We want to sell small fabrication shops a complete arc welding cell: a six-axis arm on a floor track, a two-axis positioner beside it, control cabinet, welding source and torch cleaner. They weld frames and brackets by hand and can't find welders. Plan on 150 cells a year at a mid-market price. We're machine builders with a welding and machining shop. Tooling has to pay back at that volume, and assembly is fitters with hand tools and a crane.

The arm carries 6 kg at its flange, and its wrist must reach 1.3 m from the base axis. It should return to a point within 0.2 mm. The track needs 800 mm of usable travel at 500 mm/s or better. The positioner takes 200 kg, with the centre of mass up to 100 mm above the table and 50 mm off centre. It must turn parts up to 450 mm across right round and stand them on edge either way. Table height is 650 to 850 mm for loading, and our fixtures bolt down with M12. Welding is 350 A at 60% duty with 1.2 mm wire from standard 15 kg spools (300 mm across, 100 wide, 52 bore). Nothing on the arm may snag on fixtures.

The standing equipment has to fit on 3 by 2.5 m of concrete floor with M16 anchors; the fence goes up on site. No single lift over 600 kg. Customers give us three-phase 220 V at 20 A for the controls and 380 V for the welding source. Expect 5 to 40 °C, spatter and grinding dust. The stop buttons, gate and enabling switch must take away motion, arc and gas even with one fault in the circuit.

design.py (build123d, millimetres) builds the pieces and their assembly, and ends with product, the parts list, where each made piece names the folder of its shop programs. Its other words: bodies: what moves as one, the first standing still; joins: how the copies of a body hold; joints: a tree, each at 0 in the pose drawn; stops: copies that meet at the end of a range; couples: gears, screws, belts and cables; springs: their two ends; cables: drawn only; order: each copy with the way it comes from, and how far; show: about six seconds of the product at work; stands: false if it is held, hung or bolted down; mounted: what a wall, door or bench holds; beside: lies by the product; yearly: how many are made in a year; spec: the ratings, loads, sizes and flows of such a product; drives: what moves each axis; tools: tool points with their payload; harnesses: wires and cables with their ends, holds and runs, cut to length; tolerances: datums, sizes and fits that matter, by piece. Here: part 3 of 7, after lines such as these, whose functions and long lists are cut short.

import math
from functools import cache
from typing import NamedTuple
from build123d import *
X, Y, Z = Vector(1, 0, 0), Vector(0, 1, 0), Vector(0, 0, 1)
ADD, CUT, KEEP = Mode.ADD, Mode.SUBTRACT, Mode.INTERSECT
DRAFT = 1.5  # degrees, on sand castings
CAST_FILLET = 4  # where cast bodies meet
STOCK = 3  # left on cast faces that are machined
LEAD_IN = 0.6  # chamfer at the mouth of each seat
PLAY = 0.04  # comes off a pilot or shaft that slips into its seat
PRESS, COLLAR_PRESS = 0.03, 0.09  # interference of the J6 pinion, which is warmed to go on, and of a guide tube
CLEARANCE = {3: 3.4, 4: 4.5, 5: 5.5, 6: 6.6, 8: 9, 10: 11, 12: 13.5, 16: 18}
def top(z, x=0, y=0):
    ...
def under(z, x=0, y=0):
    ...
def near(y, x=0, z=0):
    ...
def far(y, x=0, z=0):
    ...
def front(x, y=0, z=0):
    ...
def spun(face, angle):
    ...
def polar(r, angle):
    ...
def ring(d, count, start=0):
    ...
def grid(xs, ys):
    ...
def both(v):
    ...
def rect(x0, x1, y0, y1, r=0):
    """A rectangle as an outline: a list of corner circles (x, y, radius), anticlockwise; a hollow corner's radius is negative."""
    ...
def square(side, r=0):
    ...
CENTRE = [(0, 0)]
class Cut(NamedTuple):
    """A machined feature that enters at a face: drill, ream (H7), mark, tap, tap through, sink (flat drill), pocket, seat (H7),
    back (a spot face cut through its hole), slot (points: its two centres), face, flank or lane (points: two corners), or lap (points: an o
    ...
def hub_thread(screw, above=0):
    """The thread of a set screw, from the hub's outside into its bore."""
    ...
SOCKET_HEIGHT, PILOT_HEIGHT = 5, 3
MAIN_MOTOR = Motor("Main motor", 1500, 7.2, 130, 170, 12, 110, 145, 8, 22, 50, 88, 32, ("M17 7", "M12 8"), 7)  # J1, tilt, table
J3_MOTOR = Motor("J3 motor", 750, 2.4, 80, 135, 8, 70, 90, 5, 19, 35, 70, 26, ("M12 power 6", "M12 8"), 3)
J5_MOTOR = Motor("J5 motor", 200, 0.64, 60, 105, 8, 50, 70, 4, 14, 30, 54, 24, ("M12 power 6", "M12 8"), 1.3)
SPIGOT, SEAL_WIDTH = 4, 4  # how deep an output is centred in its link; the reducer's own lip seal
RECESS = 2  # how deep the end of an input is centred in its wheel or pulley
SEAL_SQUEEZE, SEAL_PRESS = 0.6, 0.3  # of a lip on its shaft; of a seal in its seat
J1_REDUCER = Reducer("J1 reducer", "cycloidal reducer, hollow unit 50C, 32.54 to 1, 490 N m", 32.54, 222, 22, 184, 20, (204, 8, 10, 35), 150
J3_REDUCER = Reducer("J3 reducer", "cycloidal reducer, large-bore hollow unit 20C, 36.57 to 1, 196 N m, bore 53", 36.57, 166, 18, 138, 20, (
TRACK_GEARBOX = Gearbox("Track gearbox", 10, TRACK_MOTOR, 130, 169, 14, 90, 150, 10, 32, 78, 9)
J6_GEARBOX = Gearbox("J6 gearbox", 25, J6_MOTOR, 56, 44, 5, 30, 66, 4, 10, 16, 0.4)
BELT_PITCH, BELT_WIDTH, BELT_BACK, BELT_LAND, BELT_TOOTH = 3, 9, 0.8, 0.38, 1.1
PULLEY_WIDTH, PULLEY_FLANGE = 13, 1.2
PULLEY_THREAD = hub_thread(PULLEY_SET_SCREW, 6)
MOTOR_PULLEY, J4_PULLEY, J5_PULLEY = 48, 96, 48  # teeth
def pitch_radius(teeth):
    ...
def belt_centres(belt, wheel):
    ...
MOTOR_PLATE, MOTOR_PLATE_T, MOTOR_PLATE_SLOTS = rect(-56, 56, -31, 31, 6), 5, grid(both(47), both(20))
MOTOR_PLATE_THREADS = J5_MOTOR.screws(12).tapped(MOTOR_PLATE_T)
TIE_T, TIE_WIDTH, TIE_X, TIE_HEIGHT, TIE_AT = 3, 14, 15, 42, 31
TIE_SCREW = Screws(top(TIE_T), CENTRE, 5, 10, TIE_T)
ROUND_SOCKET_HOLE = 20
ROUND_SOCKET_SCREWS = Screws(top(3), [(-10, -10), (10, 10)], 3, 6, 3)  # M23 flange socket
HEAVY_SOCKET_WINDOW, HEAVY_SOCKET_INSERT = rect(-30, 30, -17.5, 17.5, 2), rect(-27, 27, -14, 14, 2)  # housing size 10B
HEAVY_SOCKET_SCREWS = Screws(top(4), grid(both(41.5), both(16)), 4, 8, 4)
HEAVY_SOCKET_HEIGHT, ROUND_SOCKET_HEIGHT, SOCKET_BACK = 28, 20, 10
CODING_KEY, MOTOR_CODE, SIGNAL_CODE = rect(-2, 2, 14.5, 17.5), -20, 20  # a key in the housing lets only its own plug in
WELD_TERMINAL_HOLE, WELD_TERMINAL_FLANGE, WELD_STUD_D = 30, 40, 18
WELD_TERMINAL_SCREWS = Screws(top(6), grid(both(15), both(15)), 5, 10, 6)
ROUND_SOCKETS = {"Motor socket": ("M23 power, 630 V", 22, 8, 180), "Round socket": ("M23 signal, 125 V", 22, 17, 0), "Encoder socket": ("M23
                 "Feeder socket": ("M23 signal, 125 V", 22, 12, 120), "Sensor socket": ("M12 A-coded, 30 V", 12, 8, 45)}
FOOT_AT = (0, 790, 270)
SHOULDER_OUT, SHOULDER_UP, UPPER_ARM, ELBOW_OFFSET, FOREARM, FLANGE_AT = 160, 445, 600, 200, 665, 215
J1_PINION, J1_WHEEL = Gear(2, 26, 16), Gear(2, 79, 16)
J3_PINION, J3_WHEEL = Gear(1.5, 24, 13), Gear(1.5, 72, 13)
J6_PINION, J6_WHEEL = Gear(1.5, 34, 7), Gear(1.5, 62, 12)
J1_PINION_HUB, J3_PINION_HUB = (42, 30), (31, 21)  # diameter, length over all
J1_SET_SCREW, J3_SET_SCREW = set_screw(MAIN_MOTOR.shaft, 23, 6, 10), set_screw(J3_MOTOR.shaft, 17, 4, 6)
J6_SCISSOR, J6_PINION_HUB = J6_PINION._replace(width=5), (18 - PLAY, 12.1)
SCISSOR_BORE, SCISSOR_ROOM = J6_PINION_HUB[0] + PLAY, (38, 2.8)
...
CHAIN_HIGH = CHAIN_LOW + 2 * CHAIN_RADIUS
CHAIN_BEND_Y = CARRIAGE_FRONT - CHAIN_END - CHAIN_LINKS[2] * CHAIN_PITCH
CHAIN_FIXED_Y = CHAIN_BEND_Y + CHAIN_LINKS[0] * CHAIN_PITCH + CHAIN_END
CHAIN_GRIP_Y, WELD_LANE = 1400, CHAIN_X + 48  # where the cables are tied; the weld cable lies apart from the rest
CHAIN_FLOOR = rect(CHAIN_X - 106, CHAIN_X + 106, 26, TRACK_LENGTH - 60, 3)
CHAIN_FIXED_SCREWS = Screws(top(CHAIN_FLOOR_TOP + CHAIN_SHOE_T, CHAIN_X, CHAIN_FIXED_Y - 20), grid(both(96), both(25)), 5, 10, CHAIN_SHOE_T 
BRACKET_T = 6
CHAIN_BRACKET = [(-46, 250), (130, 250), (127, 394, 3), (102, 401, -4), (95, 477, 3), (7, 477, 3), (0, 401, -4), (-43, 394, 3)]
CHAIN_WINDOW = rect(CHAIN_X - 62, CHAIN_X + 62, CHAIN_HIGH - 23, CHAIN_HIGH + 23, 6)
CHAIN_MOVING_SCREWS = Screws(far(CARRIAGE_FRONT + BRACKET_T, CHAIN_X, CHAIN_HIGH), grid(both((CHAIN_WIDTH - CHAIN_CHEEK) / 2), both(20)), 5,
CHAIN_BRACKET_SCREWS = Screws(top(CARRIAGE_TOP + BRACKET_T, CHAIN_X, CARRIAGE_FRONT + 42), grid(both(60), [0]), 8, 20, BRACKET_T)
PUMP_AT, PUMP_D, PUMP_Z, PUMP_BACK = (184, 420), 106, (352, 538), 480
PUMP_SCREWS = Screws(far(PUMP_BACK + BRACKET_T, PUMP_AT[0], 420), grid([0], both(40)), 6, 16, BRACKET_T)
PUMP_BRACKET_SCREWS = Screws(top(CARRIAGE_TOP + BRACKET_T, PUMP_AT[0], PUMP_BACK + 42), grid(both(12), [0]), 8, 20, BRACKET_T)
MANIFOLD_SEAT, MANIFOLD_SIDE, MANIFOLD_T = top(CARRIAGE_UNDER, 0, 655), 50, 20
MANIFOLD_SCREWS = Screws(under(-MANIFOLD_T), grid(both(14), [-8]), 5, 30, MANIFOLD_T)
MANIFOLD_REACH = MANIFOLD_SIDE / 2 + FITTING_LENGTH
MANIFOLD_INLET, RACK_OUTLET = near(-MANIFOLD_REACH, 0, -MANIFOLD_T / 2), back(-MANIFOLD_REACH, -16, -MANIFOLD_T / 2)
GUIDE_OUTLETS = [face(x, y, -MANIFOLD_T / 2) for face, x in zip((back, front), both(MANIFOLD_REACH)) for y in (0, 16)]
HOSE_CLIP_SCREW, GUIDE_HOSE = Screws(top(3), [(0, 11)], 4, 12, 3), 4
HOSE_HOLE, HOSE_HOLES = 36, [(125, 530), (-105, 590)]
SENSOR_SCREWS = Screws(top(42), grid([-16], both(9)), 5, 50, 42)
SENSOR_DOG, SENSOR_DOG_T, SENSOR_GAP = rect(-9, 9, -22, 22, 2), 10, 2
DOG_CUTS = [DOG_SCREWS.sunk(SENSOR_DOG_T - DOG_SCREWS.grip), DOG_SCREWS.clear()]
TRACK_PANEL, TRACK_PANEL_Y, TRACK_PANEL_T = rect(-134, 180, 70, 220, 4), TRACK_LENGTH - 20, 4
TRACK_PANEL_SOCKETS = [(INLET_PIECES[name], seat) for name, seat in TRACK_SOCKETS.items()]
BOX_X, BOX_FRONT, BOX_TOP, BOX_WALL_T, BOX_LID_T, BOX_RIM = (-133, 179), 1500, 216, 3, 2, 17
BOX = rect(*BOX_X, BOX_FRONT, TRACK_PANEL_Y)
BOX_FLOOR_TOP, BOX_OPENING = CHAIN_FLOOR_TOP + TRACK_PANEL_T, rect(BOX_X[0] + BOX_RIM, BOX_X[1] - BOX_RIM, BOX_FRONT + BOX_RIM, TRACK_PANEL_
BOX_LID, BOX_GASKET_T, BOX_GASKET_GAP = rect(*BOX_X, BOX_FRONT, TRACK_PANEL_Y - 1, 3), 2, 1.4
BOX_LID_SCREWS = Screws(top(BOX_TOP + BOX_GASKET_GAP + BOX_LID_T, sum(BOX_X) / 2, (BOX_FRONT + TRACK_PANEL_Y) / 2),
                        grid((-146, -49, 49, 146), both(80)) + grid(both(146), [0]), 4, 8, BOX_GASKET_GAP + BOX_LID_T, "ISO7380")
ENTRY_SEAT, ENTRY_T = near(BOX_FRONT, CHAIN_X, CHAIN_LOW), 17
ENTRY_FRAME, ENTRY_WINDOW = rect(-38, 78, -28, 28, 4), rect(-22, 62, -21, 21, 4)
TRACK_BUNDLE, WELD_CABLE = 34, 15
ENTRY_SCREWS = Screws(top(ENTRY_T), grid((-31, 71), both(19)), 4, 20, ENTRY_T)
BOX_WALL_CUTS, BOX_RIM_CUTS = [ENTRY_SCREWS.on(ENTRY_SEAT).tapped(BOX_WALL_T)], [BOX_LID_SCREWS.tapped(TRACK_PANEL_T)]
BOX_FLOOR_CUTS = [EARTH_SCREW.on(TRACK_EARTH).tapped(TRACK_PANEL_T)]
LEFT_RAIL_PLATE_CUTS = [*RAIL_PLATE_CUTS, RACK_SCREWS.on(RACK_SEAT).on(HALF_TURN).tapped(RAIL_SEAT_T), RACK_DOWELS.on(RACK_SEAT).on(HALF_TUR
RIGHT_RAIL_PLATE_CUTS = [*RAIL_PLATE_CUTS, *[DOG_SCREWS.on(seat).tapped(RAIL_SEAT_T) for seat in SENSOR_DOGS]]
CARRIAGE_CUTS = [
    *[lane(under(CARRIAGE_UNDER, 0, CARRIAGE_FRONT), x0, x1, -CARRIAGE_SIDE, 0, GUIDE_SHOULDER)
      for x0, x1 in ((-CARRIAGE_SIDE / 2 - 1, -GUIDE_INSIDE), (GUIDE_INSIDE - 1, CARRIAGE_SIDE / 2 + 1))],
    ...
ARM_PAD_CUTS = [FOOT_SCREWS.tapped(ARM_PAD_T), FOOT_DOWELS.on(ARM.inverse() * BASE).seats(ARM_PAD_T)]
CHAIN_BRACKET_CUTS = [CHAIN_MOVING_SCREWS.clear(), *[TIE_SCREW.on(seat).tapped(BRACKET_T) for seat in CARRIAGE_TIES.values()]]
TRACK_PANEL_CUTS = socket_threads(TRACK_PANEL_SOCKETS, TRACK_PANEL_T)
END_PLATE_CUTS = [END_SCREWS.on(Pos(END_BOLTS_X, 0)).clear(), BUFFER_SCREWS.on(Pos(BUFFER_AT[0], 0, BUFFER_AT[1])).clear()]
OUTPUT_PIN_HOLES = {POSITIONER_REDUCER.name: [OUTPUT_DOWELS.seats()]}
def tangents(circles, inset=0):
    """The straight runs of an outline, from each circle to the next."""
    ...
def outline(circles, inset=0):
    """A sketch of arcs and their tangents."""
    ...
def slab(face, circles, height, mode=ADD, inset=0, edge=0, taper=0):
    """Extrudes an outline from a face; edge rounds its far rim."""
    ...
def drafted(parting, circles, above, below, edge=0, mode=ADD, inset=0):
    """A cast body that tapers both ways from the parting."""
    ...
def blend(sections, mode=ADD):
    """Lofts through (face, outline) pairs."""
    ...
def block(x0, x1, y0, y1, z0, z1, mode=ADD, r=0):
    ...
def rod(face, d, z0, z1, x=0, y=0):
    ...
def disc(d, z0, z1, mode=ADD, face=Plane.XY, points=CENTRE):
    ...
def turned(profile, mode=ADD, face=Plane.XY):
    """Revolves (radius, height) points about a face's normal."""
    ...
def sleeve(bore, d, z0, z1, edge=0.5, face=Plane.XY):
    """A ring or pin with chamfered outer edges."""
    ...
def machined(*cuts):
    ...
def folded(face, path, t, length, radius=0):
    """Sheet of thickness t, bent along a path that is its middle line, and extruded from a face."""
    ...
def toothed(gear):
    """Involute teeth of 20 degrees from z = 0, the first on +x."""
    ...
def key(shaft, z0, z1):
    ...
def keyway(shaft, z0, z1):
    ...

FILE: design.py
def make_motor_rotor(motor):
    """Keyed shaft, magnets, brake disc and code disc."""
    _, width, rear, end = motor.inside
    with BuildPart() as rotor:
        sleeve(0, motor.shaft, end - 4, motor.shaft_length)
        key(motor.shaft, 0.4 * motor.shaft_length, motor.shaft_length - 2)
        disc(motor.shaft + 3, rear + width + 0.05, -2.05 - width)
        disc(0.56 * motor.side - 1.5, rear + width + 3, -5 - width)
        disc(0.6 * motor.side, rear - 5, rear - 2.5)
        disc(0.5 * motor.cap, end - 5, end - 3)
    return rotor.part


def make_motor_brake(motor):
    _, _, rear, end = motor.inside
    with BuildPart() as brake:
        sleeve(motor.shaft + 3, 0.66 * motor.side, end, rear - 5.3)
    return brake.part


def make_motor_encoder(motor):
    end = motor.inside[3]
    with BuildPart() as encoder:
        disc(motor.cap, -motor.length, end)
        fillet(encoder.edges().sort_by(Axis.Z)[0], motor.cap / 20)
        disc(min(0.7 * motor.cap_length, 22), -SOCKET_HEIGHT - 3, 0, face=motor.sockets[1])
        disc(0.6 * motor.cap, end - motor.cap_length / 2, end, CUT)
    return encoder.part


def make_reducer_case(unit):
    race, width, rim = unit.race
    with BuildPart() as case:
        sleeve(unit.in_d + 0.1, unit.body - PLAY, -unit.depth, rim)
        sleeve(unit.body - 2, unit.od, 0, unit.flange)
        disc(unit.out_d + 1, 4 - unit.depth, rim, CUT)
        disc(race, rim - SEAL_WIDTH, rim, CUT)
        disc((unit.out_d + race) / 2, unit.bearing_heights[0], rim, CUT)  # frees the seal's lip, which faces the grease
        for z in unit.bearing_heights:
            disc(race, z, z + width, CUT)
        if "cycloidal" in unit.what:  # open to the gear room behind it, whose grease it shares
            disc(12, -unit.depth, 4 - unit.depth, CUT, points=ring((unit.in_d + unit.out_d) / 2, 3))
        machined(unit.case_screws.clear())
    return case.part


def make_reducer_output(unit):
    with BuildPart() as output:
        sleeve(unit.bore if unit.in_bolts else 0, unit.out_d - PLAY, 4.3 - unit.depth, unit.out_z)
        disc(unit.in_d + 0.6, -unit.depth, unit.out_z / 2 + 0.3, CUT)
        disc(unit.in_d + 10.6, -unit.depth, 12.3 - unit.depth, CUT)
        machined(unit.out_threads, *OUTPUT_PIN_HOLES.get(unit.name, []))
    return output.part


def make_reducer_input(unit):
    with BuildPart() as shaft:
        sleeve(unit.bore, unit.in_d - PLAY / 2, -unit.in_z, unit.out_z / 2, 0.3)
        sleeve(unit.bore, unit.in_d + 10, 4.1 - unit.depth, 12 - unit.depth)  # input gear or wave generator
        if unit.in_bolts:
            machined(unit.in_threads)
        else:
            keyway(unit.bore, -unit.in_z, unit.out_z)
    return shaft.part


def make_gearbox_case(box):
    with BuildPart() as case:
        slab(Plane.XY, square(box.side, 4), -box.flange)
        disc(0.88 * box.motor.side, -box.length, 0)
        slab(top(-box.length), square(box.motor.side, box.motor.side / 16), max(0.21 * box.length, 10))
        sleeve(0, box.pilot - PLAY, -1, PILOT_HEIGHT)
        disc(box.shaft + 0.1, -box.length, PILOT_HEIGHT, CUT)
        disc(0.7 * box.motor.side, -0.45 * box.length, -0.2 * box.length, CUT)
        disc(1.7 * box.motor.shaft + 0.1, -box.length, -0.4 * box.length, CUT)
        machined(Cut("seat", under(-box.length), box.motor.pilot, PILOT_HEIGHT + 1), box.motor_screws.tapped(), GEARBOX_FIXING[box.name])
    return case.part


def make_gearbox_output(box):
    with BuildPart() as shaft:
        sleeve(0, box.shaft, -0.3 * box.length, box.shaft_length, 0.5)
        disc(0.66 * box.motor.side, -0.4 * box.length, -0.2 * box.length - 0.3)  # planet carrier
        key(box.shaft, 0.6 * box.shaft_length, box.shaft_length - 1)
        machined(*SHAFT_END_THREADS[box.name])
    return shaft.part


def make_gearbox_input(box):
    with BuildPart() as sun:
        sleeve(box.motor.shaft, 1.7 * box.motor.shaft, PILOT_HEIGHT + 2 - box.length, -0.4 * box.length - 0.3)
        sleeve(box.motor.shaft, 0.5 * box.motor.side, 0.1 - 0.45 * box.length, -0.4 * box.length - 0.3)
        keyway(box.motor.shaft, -box.length, 0)
    return sun.part


def make_pulley(teeth, unit=None):
    """Keyed to a motor's shaft, or screwed to the input of a reducer."""
    r = pitch_radius(teeth) - BELT_LAND
    with BuildPart() as pulley:
        with BuildSketch():
            Circle(r)
            with PolarLocations(r, teeth):
                Circle(BELT_TOOTH + 0.05, mode=CUT)
        extrude(amount=PULLEY_WIDTH)
        for z in (0, PULLEY_WIDTH - PULLEY_FLANGE):
            disc(2 * r + 5, z, z + PULLEY_FLANGE)
        if unit:
            disc(unit.bore, 0, PULLEY_WIDTH, CUT)
            disc(unit.in_d, PULLEY_WIDTH - RECESS, PULLEY_WIDTH, CUT)
            disc(CLEARANCE[unit.in_bolts[2]], 0, PULLEY_WIDTH, CUT, points=ring(*unit.in_bolts[:2]))
        else:
            disc(J5_MOTOR.shaft, 0, PULLEY_WIDTH, CUT)
            keyway(J5_MOTOR.shaft, 0, PULLEY_WIDTH)
            machined(PULLEY_THREAD)
    return pulley.part


def make_belt(teeth, wheel):
    """Round the reducer's pulley at the origin and the motor's on +x."""
    loop = [(0, 0, pitch_radius(wheel)), (belt_centres(teeth, wheel), 0, pitch_radius(MOTOR_PULLEY))]
    with BuildPart() as belt:
        with BuildSketch(top((PULLEY_WIDTH - BELT_WIDTH) / 2)):
            add(outline(loop, -BELT_BACK))
            add(outline(loop, BELT_LAND), mode=CUT)
            for a, b in tangents(loop, BELT_LAND):
                with Locations([a + (b - a).normalized() * (k * BELT_PITCH) for k in range(4, int((b - a).length / BELT_PITCH) - 2)]):
                    RegularPolygon(BELT_TOOTH - 0.05, 6)
        extrude(amount=BELT_WIDTH)
    return belt.part


def make_round_socket(name):
    _, shell, count, key_angle = ROUND_SOCKETS[name]
    insert, outer = 0.68 * shell, min(count - 1, 11)
    with BuildPart() as socket:
        slab(Plane.XY, square(27, 3), ROUND_SOCKET_SCREWS.grip)
        sleeve(0, shell, 1, ROUND_SOCKET_HEIGHT)
        sleeve(0, ROUND_SOCKET_HOLE - 0.4, -SOCKET_BACK, 1)
        disc(1.2 * insert, 8, ROUND_SOCKET_HEIGHT, CUT)
        disc(insert, 8, ROUND_SOCKET_HEIGHT - 0.5)
        disc(insert / 10, 12, ROUND_SOCKET_HEIGHT, CUT, points=ring(0.72 * insert, outer) + (ring(0.32 * insert, count - outer) if count > outer + 1 else CENTRE))
        slab(spun(top(8), key_angle), rect(0.53 * insert, 0.65 * insert, *both(insert / 12)), ROUND_SOCKET_HEIGHT - 9)
        machined(ROUND_SOCKET_SCREWS.clear())
    return socket.part


def make_gas_coupling():
    with BuildPart() as coupling:
        slab(Plane.XY, square(27, 3), ROUND_SOCKET_SCREWS.grip)
        sleeve(0, 14, -SOCKET_BACK, ROUND_SOCKET_HEIGHT)
        Hole(2)
        machined(ROUND_SOCKET_SCREWS.clear())
    return coupling.part


def make_weld_terminal():
    with BuildPart() as stud:
        sleeve(0, WELD_STUD_D, -SOCKET_BACK, ROUND_SOCKET_HEIGHT)
    return stud.part


def make_weld_terminal_body():
    with BuildPart() as body:
        slab(Plane.XY, square(WELD_TERMINAL_FLANGE, 4), WELD_TERMINAL_SCREWS.grip)
        sleeve(0, WELD_TERMINAL_HOLE - 0.4, -SOCKET_BACK, ROUND_SOCKET_HEIGHT, 1)
        Hole(WELD_STUD_D / 2)
        machined(WELD_TERMINAL_SCREWS.clear())
    return body.part


def make_heavy_socket(code):
    with BuildPart() as socket:
        block(-46.5, 46.5, -21.5, 21.5, 0, HEAVY_SOCKET_SCREWS.grip, r=4)
        block(-36.5, 36.5, -21.5, 21.5, 0, HEAVY_SOCKET_HEIGHT, r=5)
        slab(Plane.XY, HEAVY_SOCKET_WINDOW, -SOCKET_BACK, inset=0.5)
        block(-32, 32, -17, 17, HEAVY_SOCKET_HEIGHT - 12, HEAVY_SOCKET_HEIGHT, CUT, r=3)
        slab(Plane.XY, HEAVY_SOCKET_INSERT, HEAVY_SOCKET_HEIGHT - 0.5, inset=0.2)
        slab(top(0, code), CODING_KEY, HEAVY_SOCKET_HEIGHT)
        machined(HEAVY_SOCKET_SCREWS.clear())
    return socket.part


def socket_holes(sockets, t):
    """Cuts the openings for (piece, seat) sockets in a plate."""
    for piece, seat in sockets:
        if piece == "Heavy socket":
            slab(seat, HEAVY_SOCKET_WINDOW, -t, CUT)
        else:
            disc(WELD_TERMINAL_HOLE if piece == "Weld terminal" else ROUND_SOCKET_HOLE, -t, 0, CUT, seat)


def motor_plate(slot_angle):
    with BuildPart() as plate:
        slab(Plane.XY, MOTOR_PLATE, MOTOR_PLATE_T)
        with BuildSketch():
            Circle(J5_MOTOR.pilot / 2 + 0.2)
            with Locations(MOTOR_PLATE_SLOTS):
                SlotOverall(9, CLEARANCE[4], rotation=slot_angle)
        extrude(amount=MOTOR_PLATE_T, mode=CUT)
        machined(MOTOR_PLATE_THREADS)
    return plate.part


def make_motor_plate():
    return motor_plate(0)


def make_j4_motor_plate():
    return motor_plate(90)


def make_tie_bracket():
    with BuildPart() as bracket:
        folded(near(TIE_WIDTH / 2), [(-8, TIE_T / 2), (TIE_X - TIE_T / 2, TIE_T / 2), (TIE_X - TIE_T / 2, TIE_HEIGHT)], TIE_T, TIE_WIDTH)
        for y in both(TIE_WIDTH / 2):  # waist for the tie
            block(0, TIE_X, y - 2.5, y + 2.5, TIE_AT - 6, TIE_AT + 6, CUT)
        block(0, TIE_X, -3.5, 3.5, TIE_AT - 13, TIE_AT - 9, CUT)  # slot for a tie that runs the other way
        machined(TIE_SCREW.clear())
    return bracket.part

# ---------------------------------------------------------------- arm castings: each is its outer body, less its cored room, machined


@cache
def base_body():
    slope = math.tan(math.radians(DRAFT))
    with BuildPart() as body:
        parting, r, height = top(-STOCK), BASE_D / 2, BASE_HEIGHT + STOCK
        drafted(parting, square(FOOT, 20), FOOT_T + STOCK + 2, 0, 3)
        turned([(0, -STOCK), (r + slope * height, -STOCK), (r, height), (0, height)])
        fillet(body.edges(Select.NEW), CAST_FILLET)
        drafted(parting, SOCKET_BOX, SOCKET_BOX_HEIGHT + STOCK, 0, 2)
        fillet(body.edges(Select.NEW), CAST_FILLET)
        drafted(parting, J1_STOP, height + STOCK, 0)
        fillet(body.edges(Select.NEW), CAST_FILLET)
        for turn, side in grid(BASE_RIBS, both(1)):
            blend([(spun(top(20), side * turn), rect(110, BASE_RIB_TOE, -7, 7, 4)), (spun(top(BASE_RIB_HEIGHT), side * turn), rect(114, r, -4.5, 4.5, 3))])
            fillet(body.edges(Select.NEW), CAST_FILLET / 2)
    return body.part


@cache
def base_room():
    with BuildPart() as room:
        r, low, high = BASE_D / 2 - BASE_WALL, DECK_UNDER - STOCK, DECK_TOP + STOCK
        turned([(0, -STOCK), (r + 4, -STOCK), (r + 2, low - 6), (r - 4, low), (21, low), (21, high), (84, high), (92, high - 12), (r - 6, high - 12),
                (r - 1, high - 3), (r + 1, BASE_HEIGHT + STOCK), (0, BASE_HEIGHT + STOCK)])
        slab(top(-STOCK), rect(-199, -80, -67, 67, 8), low + STOCK - 1, edge=5)
        slab(top(-STOCK), rect(-199, -134, -67, 67, 8), SOCKET_BOX_HEIGHT - BASE_WALL + STOCK)
        slab(top(SOCKET_BOX_HEIGHT), BATTERY_WINDOW, -2 * BASE_WALL)
        slab(front(SOCKET_FACE - 8), SOCKET_WINDOW, 30)
        block(SOCKET_FACE - 8, SOCKET_FACE, -90, 90, -STOCK, SOCKET_BOX_HEIGHT + 1)
    return room.part


def make_base():
    with BuildPart() as base:
        add(base_body())
        add(base_room(), mode=CUT)
        machined(*BASE_CUTS)
    return base.part


@cache
def turret_body():
    with BuildPart() as body:
        turned(TURRET_DISC)
        drafted(near(0), MOTOR_DECK, MOTOR_DECK_HALF, MOTOR_DECK_HALF, 4)
        drafted(near(0), TURRET_LUG, 56, 30, 3)
        drafted(near(0), RISER_PAD, 0, RISER_PAD_Y + STOCK)
        drafted(near(-30), SHOULDER_PLATE, 28 + STOCK, 8, 5)
        fillet(body.edges(Select.NEW), CAST_FILLET)
        sleeve(0, 180, -4, STOCK, 2, far(-22, SHOULDER_OUT, SHOULDER_UP))
        drafted(near(0), SHOULDER_BACK, 30, 52, 8)
        blend(SHOULDER_RIB)
    return body.part


@cache
def turret_room():
    with BuildPart() as room:
        turned([(0, 140), (88, 140), (88, 170), (81, 170), (81, 197), (74, 210), (48, 210), (43, 197), (24, 197), (24, 240), (0, 240)])
        turned([(0, 8), (75, 8), (75, -18), (51, -18), (51, -44), (0, -44)], face=J2_SEAT)
        slab(near(56), SHOULDER_POCKET, 100, edge=5)
        slab(near(-10), RIB_POCKET, 76, edge=8)
    return room.part


def make_turret():
    with BuildPart() as turret:
        add(turret_body())
        add(turret_room(), mode=CUT)
        machined(*TURRET_CUTS)
    return turret.part


def crown(inset=0):
    """All that lies behind the upper arm's swelling near face."""
    knots = [Vector(-150, y + inset, z) for y, z in UPPER_CROWN]
    edges = [Edge.make_line(a, b) if a.Y == b.Y else Edge.make_spline([a, b], [Z, Z]) for a, b in zip(knots, knots[1:])]
    corners = [knots[-1], Vector(-150, 0, knots[-1].Z), Vector(-150, 0, knots[0].Z), knots[0]]
    return Solid.extrude(Face(Wire(edges + [Edge.make_line(a, b) for a, b in zip(corners, corners[1:])])), X * 300)


@cache
def upper_arm_body():
    parting = near(UPPER_PARTING)
    with BuildPart() as body:
        drafted(parting, UPPER_OUTLINE, 90, 0)
        add(crown(), mode=KEEP)
        face = body.faces().filter_by(lambda f: f.normal_at().Y < -0.7)
        fillet([e for e in face.edges() if sum(e.is_same(other) for other in face.edges()) == 1], UPPER_EDGE)
        drafted(parting, UPPER_OUTLINE, 0, UPPER_BACK - UPPER_PARTING, 3)
        r, depth = J3_DISC / 2, J3_DISC_FACE + STOCK - UPPER_PARTING
        turned([(0, -8), (r - 8, -8), (r, 0), (r - 1, depth), (0, depth)], face=far(UPPER_PARTING, 0, UPPER_ARM))
        turned([(0, -8), (SPOOL_PAD_D / 2 + 1, -8), (SPOOL_PAD_D / 2 + 0.5, STOCK), (0, STOCK)], face=SPOOL_PAD)
        for lug in UPPER_LUGS:
            drafted(parting, lug, 28, 0, 3)
        for angle in J2_PEG_ANGLES:
            drafted(parting, [(*polar(r, angle), STOP_PEG_D / 2) for r in (J2_STOP_R - 8, J2_STOP_R)], 0, J2_PEG_END - UPPER_PARTING, 2)
        for angle in J3_PEG_ANGLES:
            drafted(near(UPPER_PARTING, 0, UPPER_ARM), [(*polar(r, angle), STOP_PEG_D / 2) for r in (J3_DISC / 2 - 6, J3_STOP_R)], 0, J3_PEG_END - UPPER_PARTING, 2)
        for x, z, y in CLAMP_PADS:
            drafted(near(y + 22, x, z), square(26, 6), 22, 0, 2)
            fillet(body.edges(Select.NEW), CAST_FILLET / 2)
        slab(near(J2_RECESS_FLOOR), J2_RECESS, 30, CUT, taper=-6)
    return body.part


@cache
def upper_arm_room():
    with BuildPart() as room:
        slab(near(-180), UPPER_ROOM, -180 - UPPER_BACK + UPPER_WALL, edge=5)
        add(crown(UPPER_WALL), mode=KEEP)
        slab(near(J2_RECESS_FLOOR + UPPER_WALL), J2_RECESS, 40, CUT, inset=-UPPER_WALL - 3)
        slab(SPOOL_PAD, rect(-80, 80, -36, 36, 6), -SPOOL_PAD_T, CUT, edge=5)
        slab(near(-130), J2_CORE_WINDOW, -130 - J2_RECESS_FLOOR)
        slab(near(-84 - STOCK), J3_WINDOW, -84 - STOCK - J3_FACE, inset=2)
        disc(CABLE_WINDOW_D, -12, 0, face=far(UPPER_BACK, *CABLE_WINDOW))
        turned([(0, 0), (92, 0), (91, -6), (78, -6), (77, -25), (0, -25)], face=far(UPPER_BACK))
    return room.part


def make_upper_arm():
    with BuildPart() as arm:
        add(upper_arm_body())
        add(upper_arm_room(), mode=CUT)
        machined(*UPPER_ARM_CUTS)
    return arm.part


@cache
def elbow_body():
    with BuildPart() as body:
        r, start, end = DRUM_D / 2, DRUM_BACK - STOCK, DRUM_FRONT + STOCK
        turned([(0, start), (r, start), (r, 186), (r - 4, 196), (r - 5, end), (0, end)], face=front(0, 0, ELBOW_OFFSET))
        slab(Plane(Pos(BELT_CASE_END + 4, 0) * Rot(0, 0, DRAFT) * front(-60).location), BELT_CASE, 60, inset=0.5, edge=8)
        fillet(body.edges(Select.NEW), CAST_FILLET / 2)
        block(0, start, -200, 200, 0, 400, CUT)
        drafted(near(0), ELBOW_BARREL, 35, 35, 3)
        drafted(near(0), ELBOW_NECK, 50, 50, 9)
        fillet(body.edges(Select.NEW), CAST_FILLET / 2)
        drafted(near(0), ELBOW_LUG, 30, 14, 3)
        fillet(body.edges(Select.NEW), CAST_FILLET)
        drafted(near(0), DRUM_PAD, 16, 16, 2)
        fillet(body.edges(Select.NEW), CAST_FILLET / 2)
        turned([(0, J3_STOP.origin.Y), (19.5, J3_STOP.origin.Y), (17.5, 2), (0, 2)], face=J3_STOP)
        for x, z in SIDE_COVER_SCREWS.points:
            turned([(0, -18), (10, -18), (8, 0), (0, 0)], face=near(SIDE_COVER_BOSS, x, z))
            fillet(body.edges(Select.NEW), CAST_FILLET / 2)
    return body.part


@cache
def elbow_room():
    with BuildPart() as room:
        r, start, end = DRUM_D / 2 - DRUM_WALL, DRUM_BACK - STOCK, DRUM_FRONT + STOCK
        turned([(0, start), (r, start), (r, DRUM_WEB - 6), (r - 6, DRUM_WEB), (76, DRUM_WEB), (76, 193), (97, 193), (97, end), (0, end)], face=front(0, 0, ELBOW_OFFSET))
        slab(front(start), BELT_CASE, BELT_CASE_END - start - 9, inset=DRUM_WALL, edge=4)
        drafted(near(0), ELBOW_POCKET, 38, 38, 6)
        turned([(0, 4), (66, 4), (65, -18), (56, -18), (55, -44), (18, -44), (18, -68), (0, -68)], face=J3_SEAT)
    return room.part


def make_elbow_housing():
    with BuildPart() as elbow:
        add(elbow_body())
        add(elbow_room(), mode=CUT)
        machined(*ELBOW_CUTS)
    return elbow.part


@cache
def forearm_body():
    parting = near(BEAM_PARTING)
    with BuildPart() as body:
        drafted(parting, BEAM, BEAM_PARTING - BEAM_FACE + STOCK, 0)
        drafted(parting, BEAM, 0, BEAM_BACK - BEAM_PARTING, 4)
        drafted(parting, COWL, 0, COWL_FAR - BEAM_PARTING, 12)
        fillet(body.edges(Select.NEW), CAST_FILLET)
        turned([(0, 0), (45, 0), (44, 12 + STOCK), (0, 12 + STOCK)], face=far(BEAM_PARTING, FOREARM))
        fillet(body.edges(Select.NEW), CAST_FILLET)
        slab(near(BEAM_FACE - STOCK), BEAM, BEAM_FACE - STOCK - BEAM_FLOOR, CUT, BEAM_WALL, 2, DRAFT)
    return body.part


@cache
def forearm_room():
    with BuildPart() as room:
        slab(front(FOREARM_WEB), TUNNEL, 150)
        disc(44, FOREARM_ROOT - 6, FOREARM_WEB, face=front(0))
        for window in (J5_MOTOR_WINDOW, J6_LEAD_WINDOW):
            slab(near(BEAM_FLOOR), window, -42)
    return room.part


def make_forearm():
    with BuildPart() as forearm:
        add(forearm_body())
        add(forearm_room(), mode=CUT)
        machined(*FOREARM_CUTS)
    return forearm.part


@cache
def wrist_body():
    with BuildPart() as body:
        slab(near(WRIST_CHEEK_Y[1] + 1), WRIST_CHEEK, 26)
        drafted_cheek = rect(-60, 180, WRIST_CHEEK_Y[0] - STOCK, WRIST_CHEEK_Y[1], 3)
        add(slab(Plane.XY, drafted_cheek, 50, Mode.PRIVATE, taper=DRAFT) + slab(Plane.XY, drafted_cheek, -50, Mode.PRIVATE, taper=DRAFT), mode=KEEP)
        slab(front(GEAR_CASE_FRONT + STOCK), GEAR_CASE, GEAR_CASE_BACK - GEAR_CASE_FRONT - STOCK, edge=3)
        slab(front(GEAR_CASE_BACK + 2), WRIST_LUG, -18, edge=1.5)
        drafted_flange = slab(top(0, GEAR_CASE_BACK), rect(*both(CAP_FLANGE_T), -70, 70, 4), GEAR_CASE_UNDER, Mode.PRIVATE, taper=DRAFT)
        add(slab(front(GEAR_CASE_BACK), CAP_FLANGE, CAP_FLANGE_T, Mode.PRIVATE) & drafted_flange)
        for y, z in J6_LANDS:
            add(slab(front(GEAR_CASE_BACK), CAP_FLANGE, -STOCK, Mode.PRIVATE) & slab(front(GEAR_CASE_BACK), rect(y, 60, GEAR_CASE_UNDER, z), -STOCK, Mode.PRIVATE))
    return body.part


def make_wrist():
    with BuildPart() as wrist:
        add(wrist_body())
        machined(*WRIST_CUTS)
    return wrist.part


# ---------------------------------------------------------------- arm covers and plates


def make_socket_plate():
    with BuildPart() as plate:
        slab(front(SOCKET_FACE), SOCKET_PLATE, -SOCKET_PLATE_T)
        socket_holes(ARM_SOCKETS.items(), SOCKET_PLATE_T)
        machined(SOCKET_PLATE_SCREWS.clear(), *SOCKET_PLATE_CUTS)
    return plate.part


def make_battery_lid():
    with BuildPart() as lid:
        slab(top(SOCKET_BOX_HEIGHT), BATTERY_LID, BATTERY_LID_T)
        machined(BATTERY_LID_SCREWS.clear(), *BATTERY_LID_CUTS)
    return lid.part


def make_battery_board():
    with BuildPart() as board:
        slab(Plane.XY, BATTERY_BOARD, BOARD_T)
        disc(3.2, 0, BOARD_T, CUT, points=BATTERY_BOARD_HOLES)
        disc(2.6, 0, BOARD_T, CUT, points=[(x, row + y) for row in CELL_ROWS for x, y in CELL_PEGS])
    return board.part


def make_standoff():
    with BuildPart() as post:
        slab(Plane.XY, ring(6.3, 6), STANDOFF)
        disc(3, -3, 0)
        disc(3, 2, STANDOFF, CUT)
    return post.part


def screw_wells(screws, d, mode, wall=0):
    """The drafted wells that a moulded cover's screws sit in; with a wall, the bosses round them."""
    for x, y in screws.points:
        turned([(0, -2 * wall), (d / 2 + wall, -2 * wall), (d / 2 + wall + 1.5, 60), (0, 60)], mode, Plane(screws.face.location * Pos(x, y)))


@cache
def hood_body():
    with BuildPart() as body:
        slab(near(HOOD_FAR), HOOD, HOOD_FAR + MOTOR_DECK_HALF + HOOD_WALL, edge=11, taper=MOULD_DRAFT)
        slab(HOOD_SCREWS.face, HOOD_CUT, -140, CUT, taper=SHUT_OFF)
    return body.part


@cache
def hood_openings():
    with BuildPart() as openings:
        for circles, depth in HOOD_OPENINGS:
            slab(near(HOOD_FAR), circles, depth, taper=SHUT_OFF)
    return openings.part


def make_hood():
    with BuildPart() as hood:
        add(hood_body())
        slab(near(HOOD_FAR), HOOD, HOOD_FAR + MOTOR_DECK_HALF, CUT, HOOD_WALL, 8, MOULD_DRAFT)
        add(hood_openings(), mode=CUT)
        disc(12, 0, 90, CUT, near(0, *HOOD_HOLE))
        machined(HOOD_SCREWS.clear())
    return hood.part


def make_j2_cover():
    with BuildPart() as cover:
        slab(near(J2_RECESS_FLOOR), J2_RECESS, J2_COVER_T, inset=1.5)
        machined(J2_COVER_SCREWS.clear())
    return cover.part


@cache
def j3_cover_body():
    with BuildPart() as body:
        slab(near(J3_FACE), J3_COVER, J3_COVER_HEIGHT, edge=6, taper=8)
        slab(J3_COVER_GATE, GATE_LAND, GATE_LAND_HEIGHT)
        screw_wells(J3_COVER_SCREWS, 9, CUT)
    return body.part


def hollowed(body, rim, circles, height, edge, taper, screws, well):
    """A cover's body, shelled."""
    with BuildPart() as room:
        slab(rim, circles, height - COVER_WALL, inset=COVER_WALL, edge=edge - COVER_WALL, taper=taper)
        screw_wells(screws, well, CUT, screws.grip / 2)
    with BuildPart() as cover:
        add(body)
        add(room.part, mode=CUT)
        machined(screws.clear())
    return cover.part


def make_j3_cover():
    return hollowed(j3_cover_body(), near(J3_FACE), J3_COVER, J3_COVER_HEIGHT, 6, 8, J3_COVER_SCREWS, 9)


def make_elbow_plate():
    with BuildPart() as plate:
        slab(front(DRUM_BACK), ELBOW_PLATE, -ELBOW_PLATE_T)
        disc(54, 0, 20, CUT, J4_MOTOR_SEAT)
        machined(*ELBOW_PLATE_CUTS)
    return plate.part


@cache
def elbow_cover_body():
    with BuildPart() as body:
        slab(near(SIDE_COVER_RIM), SIDE_COVER, SIDE_COVER_RIM - SIDE_COVER_FACE, edge=6, taper=MOULD_DRAFT)
        slab(near(SIDE_COVER_FACE), [(118, 186, 6), (140, 186, 6), (140, 284, 6), (94, 284, 6), (94, 208, 6)], 1, taper=50)  # raised panel
        slab(near(SIDE_COVER_FACE), [(104, 246, 4), (126, 272, 4), (102, 278, 4)], 2, CUT, taper=-10)
        screw_wells(SIDE_COVER_SCREWS, 10, CUT)
    return body.part


@cache
def drum_saddle():
    return rod(front(0, 0, ELBOW_OFFSET), DRUM_D + 3, 0, DRUM_FRONT)


def make_elbow_cover():
    with BuildPart() as cover:
        add(hollowed(elbow_cover_body(), near(SIDE_COVER_RIM), SIDE_COVER, SIDE_COVER_RIM - SIDE_COVER_FACE, 6, MOULD_DRAFT, SIDE_COVER_SCREWS, 10))
        ceiling = cover.faces().filter_by(Axis.Y).filter_by(lambda f: f.normal_at().Y > 0).sort_by(Axis.Y)[0]
        fillet(ceiling.inner_wires().edges(), COVER_WALL / 2)  # roots of the screw bosses
        add(drum_saddle(), mode=CUT)
    return cover.part


@cache
def forearm_cover_body():
    with BuildPart() as body:
        slab(near(BEAM_FACE), FOREARM_COVER, FOREARM_COVER_HEIGHT, edge=9, taper=6)
        slab(FOREARM_COVER_GATE, GATE_LAND, GATE_LAND_HEIGHT)
        screw_wells(FOREARM_COVER_SCREWS, 13, CUT)
    return body.part


def make_forearm_cover():
    with BuildPart() as cover:
        add(hollowed(forearm_cover_body(), near(BEAM_FACE), FOREARM_COVER, FOREARM_COVER_HEIGHT, 9, 6, FOREARM_COVER_SCREWS, 13))
        with BuildSketch(FOREARM_COVER_SCREWS.face):
            with Locations(*FOREARM_COVER_SLOTS):
                SlotOverall(COVER_SLOT, CLEARANCE[FOREARM_COVER_SCREWS.m])
        extrude(amount=-FOREARM_COVER_SCREWS.grip, mode=CUT)
    return cover.part


def make_lead_grommet():
    with BuildPart() as grommet:
        slab(near(BEAM_FLOOR), J6_LEAD_WINDOW, -LEAD_GROMMET_T, inset=-SEAL_PRESS)
        slab(near(BEAM_FLOOR), J6_LEAD_WINDOW, 2, inset=-2)
        disc(LEAD_GROMMET_BORE, -LEAD_GROMMET_T, 2, CUT, LEAD_GROMMET_SEAT)
    return grommet.part


def make_cable_eye():
    x, y, z = CABLE_EYE.origin
    foot = BEAM_BACK + EYE_T / 2
    with BuildPart() as eye:
        folded(top(z - EYE_WIDTH / 2), [(x - 24, foot), (x + EYE_T / 2, foot), (x + EYE_T / 2, y + EYE_WIDTH / 2)], EYE_T, EYE_WIDTH)
        fillet(eye.edges().filter_by(Axis.X).group_by(Axis.Y)[-1], EYE_HOLE / 2)
        disc(EYE_HOLE, 0, EYE_T, CUT, CABLE_EYE)
        machined(EYE_SCREWS.clear())
    return eye.part


def make_eye_grommet():
    with BuildPart() as grommet:
        bore, neck, flange = EYE_BORE / 2, (EYE_HOLE + SEAL_PRESS) / 2, EYE_WIDTH / 2 - 1
        turned([(bore, -5), (neck - 0.5, -5), (neck + 1, 0), (neck, 0), (neck, EYE_T), (flange, EYE_T), (flange - 1, EYE_T + 4), (bore, EYE_T + 4)])
        fillet(grommet.edges().filter_by(GeomType.CIRCLE).group_by(SortBy.RADIUS)[0], 2)
    return grommet.part


@cache
def wrist_cap_body():
    with BuildPart() as body:
        for circles, length in WRIST_CAP:
            slab(front(GEAR_CASE_BACK), circles, -length, edge=3, taper=MOULD_DRAFT)
        slab(front(GEAR_CASE_BACK), rect(-18, 42, -46, -24, 4), -WRIST_CAP_SCREWS.grip, taper=3)
        slab(front(GEAR_CASE_BACK - WRIST_CAP[-1][1]), WRIST_CAP_TONGUE, -12, taper=MOULD_DRAFT)
    return body.part


def make_wrist_cap():
    with BuildPart() as cap:
        add(wrist_cap_body())
        for circles, length in WRIST_CAP:
            slab(front(GEAR_CASE_BACK), circles, WRIST_CAP_WALL - length, CUT, WRIST_CAP_WALL, 1, MOULD_DRAFT)
        slab(front(0), WRIST_CAP_WINDOW, 20, CUT)
        machined(WRIST_CAP_SCREWS.clear())
    return cap.part


def make_cap_grommet():
    outside = front(CAP_GROMMET_SEAT.origin.X)
    with BuildPart() as grommet:
        slab(outside, WRIST_CAP_WINDOW, WRIST_CAP_WALL, inset=-SEAL_PRESS)
        slab(outside, WRIST_CAP_WINDOW, -1, inset=-0.5)
        disc(CAP_GROMMET_BORE, -WRIST_CAP_WALL, 1, CUT, CAP_GROMMET_SEAT)
    return grommet.part


def make_wrist_nose():
    with BuildPart() as nose:
        slab(front(GEAR_CASE_FRONT), GEAR_CASE, NOSE_T)
        machined(*NOSE_CUTS)
    return nose.part


def make_tool_flange():
    with BuildPart() as flange:
        turned(TOOL_FLANGE, face=front(NOSE_FACE))
        machined(*FLANGE_CUTS)
    return flange.part


def make_j6_bearing_outer():
    with BuildPart() as race:
        sleeve(J6_BEARING_SPLIT + 0.1, J6_BEARING[1], -J6_BEARING[2], 0, face=front(NOSE_FACE))
        machined(J6_BEARING_SCREWS.sunk(5), J6_BEARING_SCREWS.clear())
    return race.part


def make_j6_bearing_inner():
    with BuildPart() as race:
        sleeve(J6_BEARING[0], J6_BEARING_SPLIT, -J6_BEARING[2], 0, face=front(NOSE_FACE))
        machined(*J6_RACE_THREADS)
    return race.part


# ---------------------------------------------------------------- gears and guide tubes


def pinion(gear, shaft, hub, screw=None, holes=()):
    """Keyed; held by a set screw in its hub, or else pressed on."""
    with BuildPart() as wheel:
        toothed(gear)
        d, length = hub
        disc(d, gear.width, length)
        machined(Cut("seat", top(length), shaft, length) if screw else Cut("seat", under(0), shaft - PRESS, length), *holes)
        keyway(shaft, 0, length)
        if screw:
            machined(hub_thread(screw))
    return wheel.part


def make_j1_pinion():
    return pinion(J1_PINION, MAIN_MOTOR.shaft, J1_PINION_HUB, J1_SET_SCREW)


def make_j3_pinion():
    return pinion(J3_PINION, J3_MOTOR.shaft, J3_PINION_HUB, J3_SET_SCREW)


def make_j6_pinion():
    return pinion(J6_PINION, J6_GEARBOX.shaft, J6_PINION_HUB, holes=[PINION_PIN.seats(J6_PINION.width)])


def recessed_wheel(gear, bore, recess, cuts):
    with BuildPart() as wheel:
        toothed(gear)
        Hole(bore / 2)
        machined(Cut("seat", top(gear.width), *recess), *cuts)
    return wheel.part


def make_j1_wheel():
    return recessed_wheel(J1_WHEEL, J1_REDUCER.bore, (J1_REDUCER.in_d, RECESS), J1_WHEEL_CUTS)


def make_j3_wheel():
    return recessed_wheel(J3_WHEEL, J3_REDUCER.bore, (J3_REDUCER.in_d, RECESS), J3_WHEEL_CUTS)


def make_j6_scissor_gear():
    return recessed_wheel(J6_SCISSOR, SCISSOR_BORE, SCISSOR_ROOM, [SCISSOR_PIN.seats()])


def make_scissor_spring():
    """A ring of wire, open toward +x, with both ends hooked inward."""
    turn, inner = Rot(0, 0, SCISSOR_MOUTH), SCISSOR_RING_R - SCISSOR_HOOK_R
    tip, knee, start = [(turn * Pos(p)).position for p in ((inner - SCISSOR_HOOK, -SCISSOR_HOOK_R), (inner, -SCISSOR_HOOK_R), (SCISSOR_RING_R, 0))]
    with BuildPart() as spring:
        with BuildLine() as path:
            Line(tip, knee)
            hook = TangentArc(knee, start, tangent=knee - tip)
            TangentArc(start, (-SCISSOR_RING_R, 0), tangent=hook % 1)
        with BuildSketch(Plane(tip, z_dir=knee - tip)):
            Circle(SCISSOR_WIRE / 2)
        sweep(path=path.line)
        mirror(about=Plane.XZ)
    return spring.part


def make_j6_wheel():
    d, length = J6_WHEEL_HUB
    with BuildPart() as wheel:
        toothed(J6_WHEEL)
        disc(d, J6_WHEEL.width, length)
        disc(J6_BEARING[0] - PLAY, length, length + 3)
        Hole(FLANGE_BORE / 2)
        machined(*J6_WHEEL_CUTS)
    return wheel.part


def tube_profile(bore, d, length, collar, nose=TUBE_END, lined=0):
    """Both mouths are chamfered, and the free end is led in. lined: how far a liner reaches in from that end."""
    r, rim, edge = d / 2, (collar + COLLAR_PRESS) / 2, LEAD_IN if nose == TUBE_END else LEAD_IN / 2
    (depth, width), middle = BARB_GROOVE, length - lined - LINER_GAP / 2
    high, low = middle + width / 2, middle - width / 2
    groove = [(bore / 2, high), (bore / 2 + depth, high - 2 * depth), (bore / 2 + depth, low + 2 * depth), (bore / 2, low)] if lined else []
    return [(bore / 2 + edge, 0), (rim - 0.5, 0), (rim, 0.5), (rim, COLLAR), (r, COLLAR), (r, length - nose[1]), (r - nose[0], length), (bore / 2 + edge, length),
            (bore / 2, length - edge), *groove, (bore / 2, edge)]


def guide_tube(sizes, nose=TUBE_END, lined=0):
    with BuildPart() as tube:
        turned(tube_profile(*sizes, nose, lined))
    return tube.part


def liner_profile(d, length):
    """The head stands on z = 0; the last corner is the mouth, before it is rounded."""
    r, bore = (d + COLLAR_PRESS) / 2, d / 2 - LINER_WALL
    rim = bore + LINER_MOUTH + 0.5
    barb = [(r + height, z - length) for height, z in LINER_BARB]
    return [(bore, -length), *barb, (r, 0), (rim, 0), (rim, LINER_HEAD), (bore, LINER_HEAD)]


def liner(sizes):
    with BuildPart() as bush:
        turned(liner_profile(*sizes))
        fillet(bush.edges().filter_by(GeomType.CIRCLE).group_by(Axis.Z)[-1].sort_by(SortBy.RADIUS)[0], LINER_MOUTH)
    return bush.part


def make_j1_liner():
    return liner(J1_LINER)


def make_j3_liner():
    return liner(J3_LINER)

def make_j1_tube():
    return guide_tube(J1_TUBE, SEAL_NOSE, J1_LINER[1])


def make_j3_tube():
    return guide_tube(J3_TUBE, SEAL_NOSE, J3_LINER[1])


def make_j4_tube():
    return guide_tube(J4_TUBE)


def make_j5_tube():
    return guide_tube(J5_TUBE)


# ---------------------------------------------------------------- floor track


def hollow_section(section, length):
    """A length of rectangular tube along x, about its middle."""
    width, height, wall, corner = section
    with BuildPart() as tube:
        with BuildSketch(Plane.YZ):
            RectangleRounded(width, height, corner)
            RectangleRounded(width - 2 * wall, height - 2 * wall, corner - wall, mode=CUT)
        extrude(amount=length / 2, both=True)
    return tube.part


def make_track_beam():
    return hollow_section(BEAM_SECTION, TRACK_LENGTH - 2 * END_FLANGE_T)


def make_track_cross_member():
    return hollow_section(CROSS_SECTION, TRACK_INSIDE)


def make_track_foot():
    with BuildPart() as foot:
        slab(Plane.XY, TRACK_FOOT, SOLE_T)
        disc(CLEARANCE[16], 0, SOLE_T, CUT, points=[TRACK_ANCHOR])
    return foot.part


def make_track_gusset():
    with BuildPart() as gusset:
        slab(near(GUSSET_T / 2), [(0, 11), (11, 0), *TRACK_GUSSET[1:]], GUSSET_T)
    return gusset.part


def make_end_flange():
    with BuildPart() as flange:
        slab(near(0), END_FLANGE, -END_FLANGE_T)
        machined(END_SCREWS.tapped(END_FLANGE_T))
    return flange.part


def make_end_plate():
    with BuildPart() as plate:
        slab(near(0), END_PLATE, END_PLATE_T)
        machined(*END_PLATE_CUTS)
    return plate.part


def make_buffer():
    with BuildPart() as buffer:
        slab(near(0), BUFFER, -BUFFER_LENGTH, edge=2)
        machined(BUFFER_SCREWS.tapped())
    return buffer.part


def rail_plate(cuts):
    with BuildPart() as plate:
        slab(top(BEAM_TOP), RAIL_PLATE, RAIL_PLATE_T)
        machined(*cuts)
    return plate.part


def make_left_rail_plate():
    return rail_plate(LEFT_RAIL_PLATE_CUTS)


def make_right_rail_plate():
    return rail_plate(RIGHT_RAIL_PLATE_CUTS)


def rail_section(gap=0):
    return [(x + gap, z + gap * (z > 25)) for x, z in RAIL_HALF] + [(-x - gap, z + gap * (z > 25)) for x, z in RAIL_HALF[::-1]]


def make_rail():
    with BuildPart() as rail:
        slab(near(RAIL_LENGTH / 2), rail_section(), RAIL_LENGTH)
        machined(RAIL_SCREWS.sunk(12), RAIL_SCREWS.clear())
    return rail.part


def make_guide_block():
    with BuildPart() as guide:
        block(*both(GUIDE_WIDTH / 2), -40, 40, GUIDE_GAP, GUIDE_HEIGHT)
        block(*both(GUIDE_WIDTH / 2 - 1), *both(GUIDE_LENGTH / 2), GUIDE_GAP, GUIDE_HEIGHT - 1, r=2)  # end caps with their wipers
        slab(near(GUIDE_LENGTH), rail_section(0.05), 2 * GUIDE_LENGTH, CUT)
        disc(FITTING_D, -FITTING_LENGTH, 0, face=GUIDE_FITTING)
        disc(GREASE_BORE, -2 * FITTING_LENGTH - 2, 0, CUT, GUIDE_FITTING)
        disc(GREASE_BORE - 0.5, GUIDE_GAP, GUIDE_FITTING.origin.Z, CUT, points=[(0, GUIDE_LENGTH / 2 - FITTING_LENGTH)])
        machined(GUIDE_SCREWS.tapped())
    return guide.part


def make_rack():
    m = TRACK_PINION.module
    pitch, flank = math.pi * m, math.tan(math.radians(20))
    with BuildPart() as rack:
        with BuildSketch():
            add(outline(rect(m - RACK_SIDE, m, -RACK_TEETH_AHEAD * pitch, (RACK_TEETH - RACK_TEETH_AHEAD) * pitch)))
            root, mouth = pitch / 4 - 1.25 * m * flank, pitch / 4 + m * flank
            with Locations([(0, (k - RACK_TEETH_AHEAD) * pitch) for k in range(RACK_TEETH + 1)]):
                add(outline([(-1.25 * m, root), (-1.25 * m, -root), (m, -mouth), (m, mouth)]), mode=CUT)
        extrude(amount=RACK_SIDE)
        machined(RACK_SCREWS.sunk(9), RACK_SCREWS.clear(), RACK_DOWELS.mates(RACK_SIDE))
    return rack.part


def make_track_pinion():
    return pinion(TRACK_PINION, TRACK_GEARBOX.shaft, TRACK_PINION_HUB, TRACK_SET_SCREW)


def make_rail_cover():
    with BuildPart() as cover:
        folded(near(TRACK_LENGTH - 2), RAIL_COVER, RAIL_COVER_T, TRACK_LENGTH - 4)
        machined(RAIL_COVER_SCREWS.clear())
    return cover.part


def make_carriage():
    with BuildPart() as carriage:
        slab(top(CARRIAGE_UNDER), CARRIAGE, CARRIAGE_T)
        disc(CARRIAGE_HOLE, CARRIAGE_UNDER, CARRIAGE_TOP, CUT, points=[FOOT_AT[:2]])
        disc(HOSE_HOLE, CARRIAGE_UNDER, CARRIAGE_TOP, CUT, points=HOSE_HOLES)
        machined(*CARRIAGE_CUTS)
    return carriage.part


def make_arm_pad():
    with BuildPart() as pad:
        slab(Plane.XY, ARM_PAD, -ARM_PAD_T)
        machined(*ARM_PAD_CUTS)
    return pad.part


def make_chain_floor():
    with BuildPart() as floor:
        slab(top(CHAIN_FLOOR_TOP), CHAIN_FLOOR, -CHAIN_FLOOR_T)
        machined(CHAIN_FIXED_SCREWS.clear())
    return floor.part


def angle_bracket(x0, x1, y, height):
    """Stands on the carriage with its face at y and its foot behind."""
    middle, foot = y + BRACKET_T / 2, CARRIAGE_TOP + BRACKET_T / 2
    folded(front(x0), [(middle, height), (middle, foot), (y + 58, foot)], BRACKET_T, x1 - x0, 8)


def make_chain_bracket():
    with BuildPart() as bracket:
        angle_bracket(CHAIN_BRACKET[0][0], CHAIN_BRACKET[1][0], CARRIAGE_FRONT, 490)
        slab(near(CARRIAGE_FRONT), CHAIN_BRACKET, -60, KEEP)
        slab(near(CARRIAGE_FRONT), CHAIN_WINDOW, -BRACKET_T, CUT)
        machined(CHAIN_BRACKET_SCREWS.clear(), *CHAIN_BRACKET_CUTS)
    return bracket.part


def chain_pins():
    """(y, z) of each pin, from the fixed end to the carriage."""
    lower, bend, upper = CHAIN_LINKS
    turn = [polar(CHAIN_RADIUS, -90 - 180 * k / bend) for k in range(bend)]
    return ([(CHAIN_BEND_Y + k * CHAIN_PITCH, CHAIN_LOW) for k in range(lower, 0, -1)] + [(CHAIN_BEND_Y + y, CHAIN_LOW + CHAIN_RADIUS + z) for y, z in turn]
            + [(CHAIN_BEND_Y + k * CHAIN_PITCH, CHAIN_HIGH) for k in range(upper + 1)])


def make_cable_chain():
    pins, r, left = chain_pins(), CHAIN_HEIGHT / 2, CHAIN_X - CHAIN_WIDTH / 2
    links = [Location(((a[0] + b[0]) / 2, (a[1] + b[1]) / 2), math.degrees(math.atan2(b[1] - a[1], b[0] - a[0]))) for a, b in zip(pins, pins[1:])]
    with BuildPart() as chain:
        with BuildSketch(front(left), front(left + CHAIN_WIDTH - CHAIN_CHEEK)):
            with Locations(links):
                SlotCenterToCenter(CHAIN_PITCH, CHAIN_HEIGHT - 2)
            add(outline(rect(pins[-1][0], CARRIAGE_FRONT, CHAIN_HIGH - r, CHAIN_HIGH + r)))
            with Locations(pins):
                Circle(6, mode=CUT)
        extrude(amount=CHAIN_CHEEK)
        with BuildSketch(front(left)):
            with Locations(links), Locations(grid([0], both(r - CHAIN_BAR[1] / 2))):
                RectangleRounded(*CHAIN_BAR, 2)
        extrude(amount=CHAIN_WIDTH)
        machined(CHAIN_MOVING_SCREWS.tapped())
    return chain.part


def make_chain_end():
    """The chain's fixed end bracket, with the tray that the cables lie on and the posts that they are tied to."""
    pin, half = chain_pins()[0], CHAIN_WIDTH / 2 + 0.2
    with BuildPart() as end:
        block(CHAIN_X - 104, CHAIN_X + 104, pin[0] - 30, CHAIN_FIXED_Y + 30, CHAIN_FLOOR_TOP, CHAIN_FLOOR_TOP + CHAIN_SHOE_T, r=3)
        for x in (CHAIN_X - half - 3, CHAIN_X + half):
            slab(front(x), [(pin[0] - 26, CHAIN_FLOOR_TOP), (CHAIN_FIXED_Y, CHAIN_FLOOR_TOP), (*pin, 26)], 3)
        block(CHAIN_X - 60, CHAIN_X + 60, CHAIN_FIXED_Y, CHAIN_GRIP_Y + 20, CHAIN_FLOOR_TOP, CHAIN_FLOOR_TOP + CHAIN_SHOE_T, r=3)
        for x in (CHAIN_X - 19, WELD_LANE - 11):
            post = front(x, CHAIN_GRIP_Y, CHAIN_LOW)
            slab(post, rect(-12, 12, CHAIN_FLOOR_TOP - CHAIN_LOW, 8), 3)
            slab(post, rect(-5, 5, -13, -8), 3, CUT)
        machined(CHAIN_FIXED_SCREWS.clear())
    return end.part


def make_pump_bracket():
    with BuildPart() as bracket:
        angle_bracket(PUMP_AT[0] - 26, PUMP_AT[0] + 26, PUMP_BACK, 480)
        machined(PUMP_SCREWS.clear(), PUMP_BRACKET_SCREWS.clear())
    return bracket.part


def make_grease_pump():
    (x, y), (low, high), r = PUMP_AT, PUMP_Z, PUMP_D / 2
    with BuildPart() as pump:
        turned([(0, 284), (9, 284), (9, 300), (13, 300), (13, low - 10), (r - 6, low), (r, low), (r, high), (r - 14, high + 2), (16, high + 14), (16, high + 26), (0, high + 26)], face=top(0, x, y))
        block(x - 20, x + 20, y, PUMP_BACK, 366, 474)
        machined(PUMP_SCREWS.tapped())
    return pump.part


def make_grease_nozzle():
    tip = RAIL_SEAT + RACK_SIDE + 2 - CARRIAGE_TOP
    with BuildPart() as nozzle:
        turned([(0, tip), (2.5, tip), (2.5, -10), (4, -10), (4, 0), (7, 0), (7, 16), (0, 16)])
        sleeve(0, 12, 0, 20, face=front(0, 0, 9))
        disc(3, tip, 10, CUT)
        disc(3, 0, 20, CUT, front(0, 0, 8))
    return nozzle.part


def make_hose_clip():
    with BuildPart() as clip:
        block(-5, 5, -4, 17, 0, HOSE_CLIP_SCREW.grip, r=1)
        block(-5, 5, -4, 4, 0, MANIFOLD_T / 2 + GUIDE_HOSE, r=1)
        disc(GUIDE_HOSE, -5, 5, CUT, front(0, 0, MANIFOLD_T / 2))
        machined(HOSE_CLIP_SCREW.clear())
    return clip.part


def make_grease_manifold():
    ports = [MANIFOLD_INLET, RACK_OUTLET, *GUIDE_OUTLETS]
    with BuildPart() as manifold:
        slab(Plane.XY, square(MANIFOLD_SIDE, 2), -MANIFOLD_T)
        for port in ports:
            disc(FITTING_D + 2, -FITTING_LENGTH, 0, face=port)
        disc(GREASE_BORE + 1.5, -MANIFOLD_SIDE - 2, 0, CUT, MANIFOLD_INLET)
        for port in ports[1:]:
            disc(GREASE_BORE, -MANIFOLD_REACH, 0, CUT, port)
        machined(MANIFOLD_SCREWS.clear())
    return manifold.part


def make_limit_sensor():
    with BuildPart() as sensor:
        block(-24, 14, -17, 17, 0, SENSOR_SCREWS.grip, r=3)
        sleeve(0, 12, RAIL_SEAT + SENSOR_DOG_T + SENSOR_GAP - CARRIAGE_TOP, 62)
        machined(SENSOR_SCREWS.clear())
    return sensor.part


def make_sensor_dog():
    with BuildPart() as dog:
        slab(Plane.XY, SENSOR_DOG, SENSOR_DOG_T)
        machined(*DOG_CUTS)
    return dog.part


def make_track_panel():
    with BuildPart() as panel:
        slab(near(TRACK_PANEL_Y), TRACK_PANEL, -TRACK_PANEL_T)
        socket_holes(TRACK_PANEL_SOCKETS, TRACK_PANEL_T)
        machined(*TRACK_PANEL_CUTS)
    return panel.part


def make_box_floor():
    with BuildPart() as floor:
        slab(top(CHAIN_FLOOR_TOP), BOX, TRACK_PANEL_T)
        machined(*BOX_FLOOR_CUTS)
    return floor.part


def make_box_wall():
    left, right, fore = BOX_X[0] + BOX_WALL_T / 2, BOX_X[1] - BOX_WALL_T / 2, BOX_FRONT + BOX_WALL_T / 2
    with BuildPart() as wall:
        folded(top(BOX_FLOOR_TOP), [(left, TRACK_PANEL_Y), (left, fore), (right, fore), (right, TRACK_PANEL_Y)], BOX_WALL_T, BOX_TOP - TRACK_PANEL_T - BOX_FLOOR_TOP)
        slab(ENTRY_SEAT, ENTRY_WINDOW, -BOX_WALL_T, CUT)
        machined(*BOX_WALL_CUTS)
    return wall.part


def make_box_rim():
    with BuildPart() as rim:
        slab(top(BOX_TOP), BOX, -TRACK_PANEL_T)
        slab(top(BOX_TOP), BOX_OPENING, -TRACK_PANEL_T, CUT)
        machined(*BOX_RIM_CUTS)
    return rim.part


def make_box_gasket():
    with BuildPart() as gasket:
        slab(top(BOX_TOP), BOX_LID, BOX_GASKET_T)
        slab(top(BOX_TOP), BOX_OPENING, BOX_GASKET_T, CUT)
        machined(BOX_LID_SCREWS.clear())
    return gasket.part


def make_box_lid():
    with BuildPart() as lid:
        slab(top(BOX_TOP + BOX_GASKET_GAP), BOX_LID, BOX_LID_T)
        machined(BOX_LID_SCREWS.clear())
    return lid.part


def make_cable_entry():
    with BuildPart() as entry:
        slab(Plane.XY, ENTRY_FRAME, ENTRY_T)
        disc(TRACK_BUNDLE, 0, ENTRY_T, CUT)
        disc(WELD_CABLE, 0, ENTRY_T, CUT, points=[(WELD_LANE - CHAIN_X, 0)])
        machined(ENTRY_SCREWS.clear())
    return entry.part
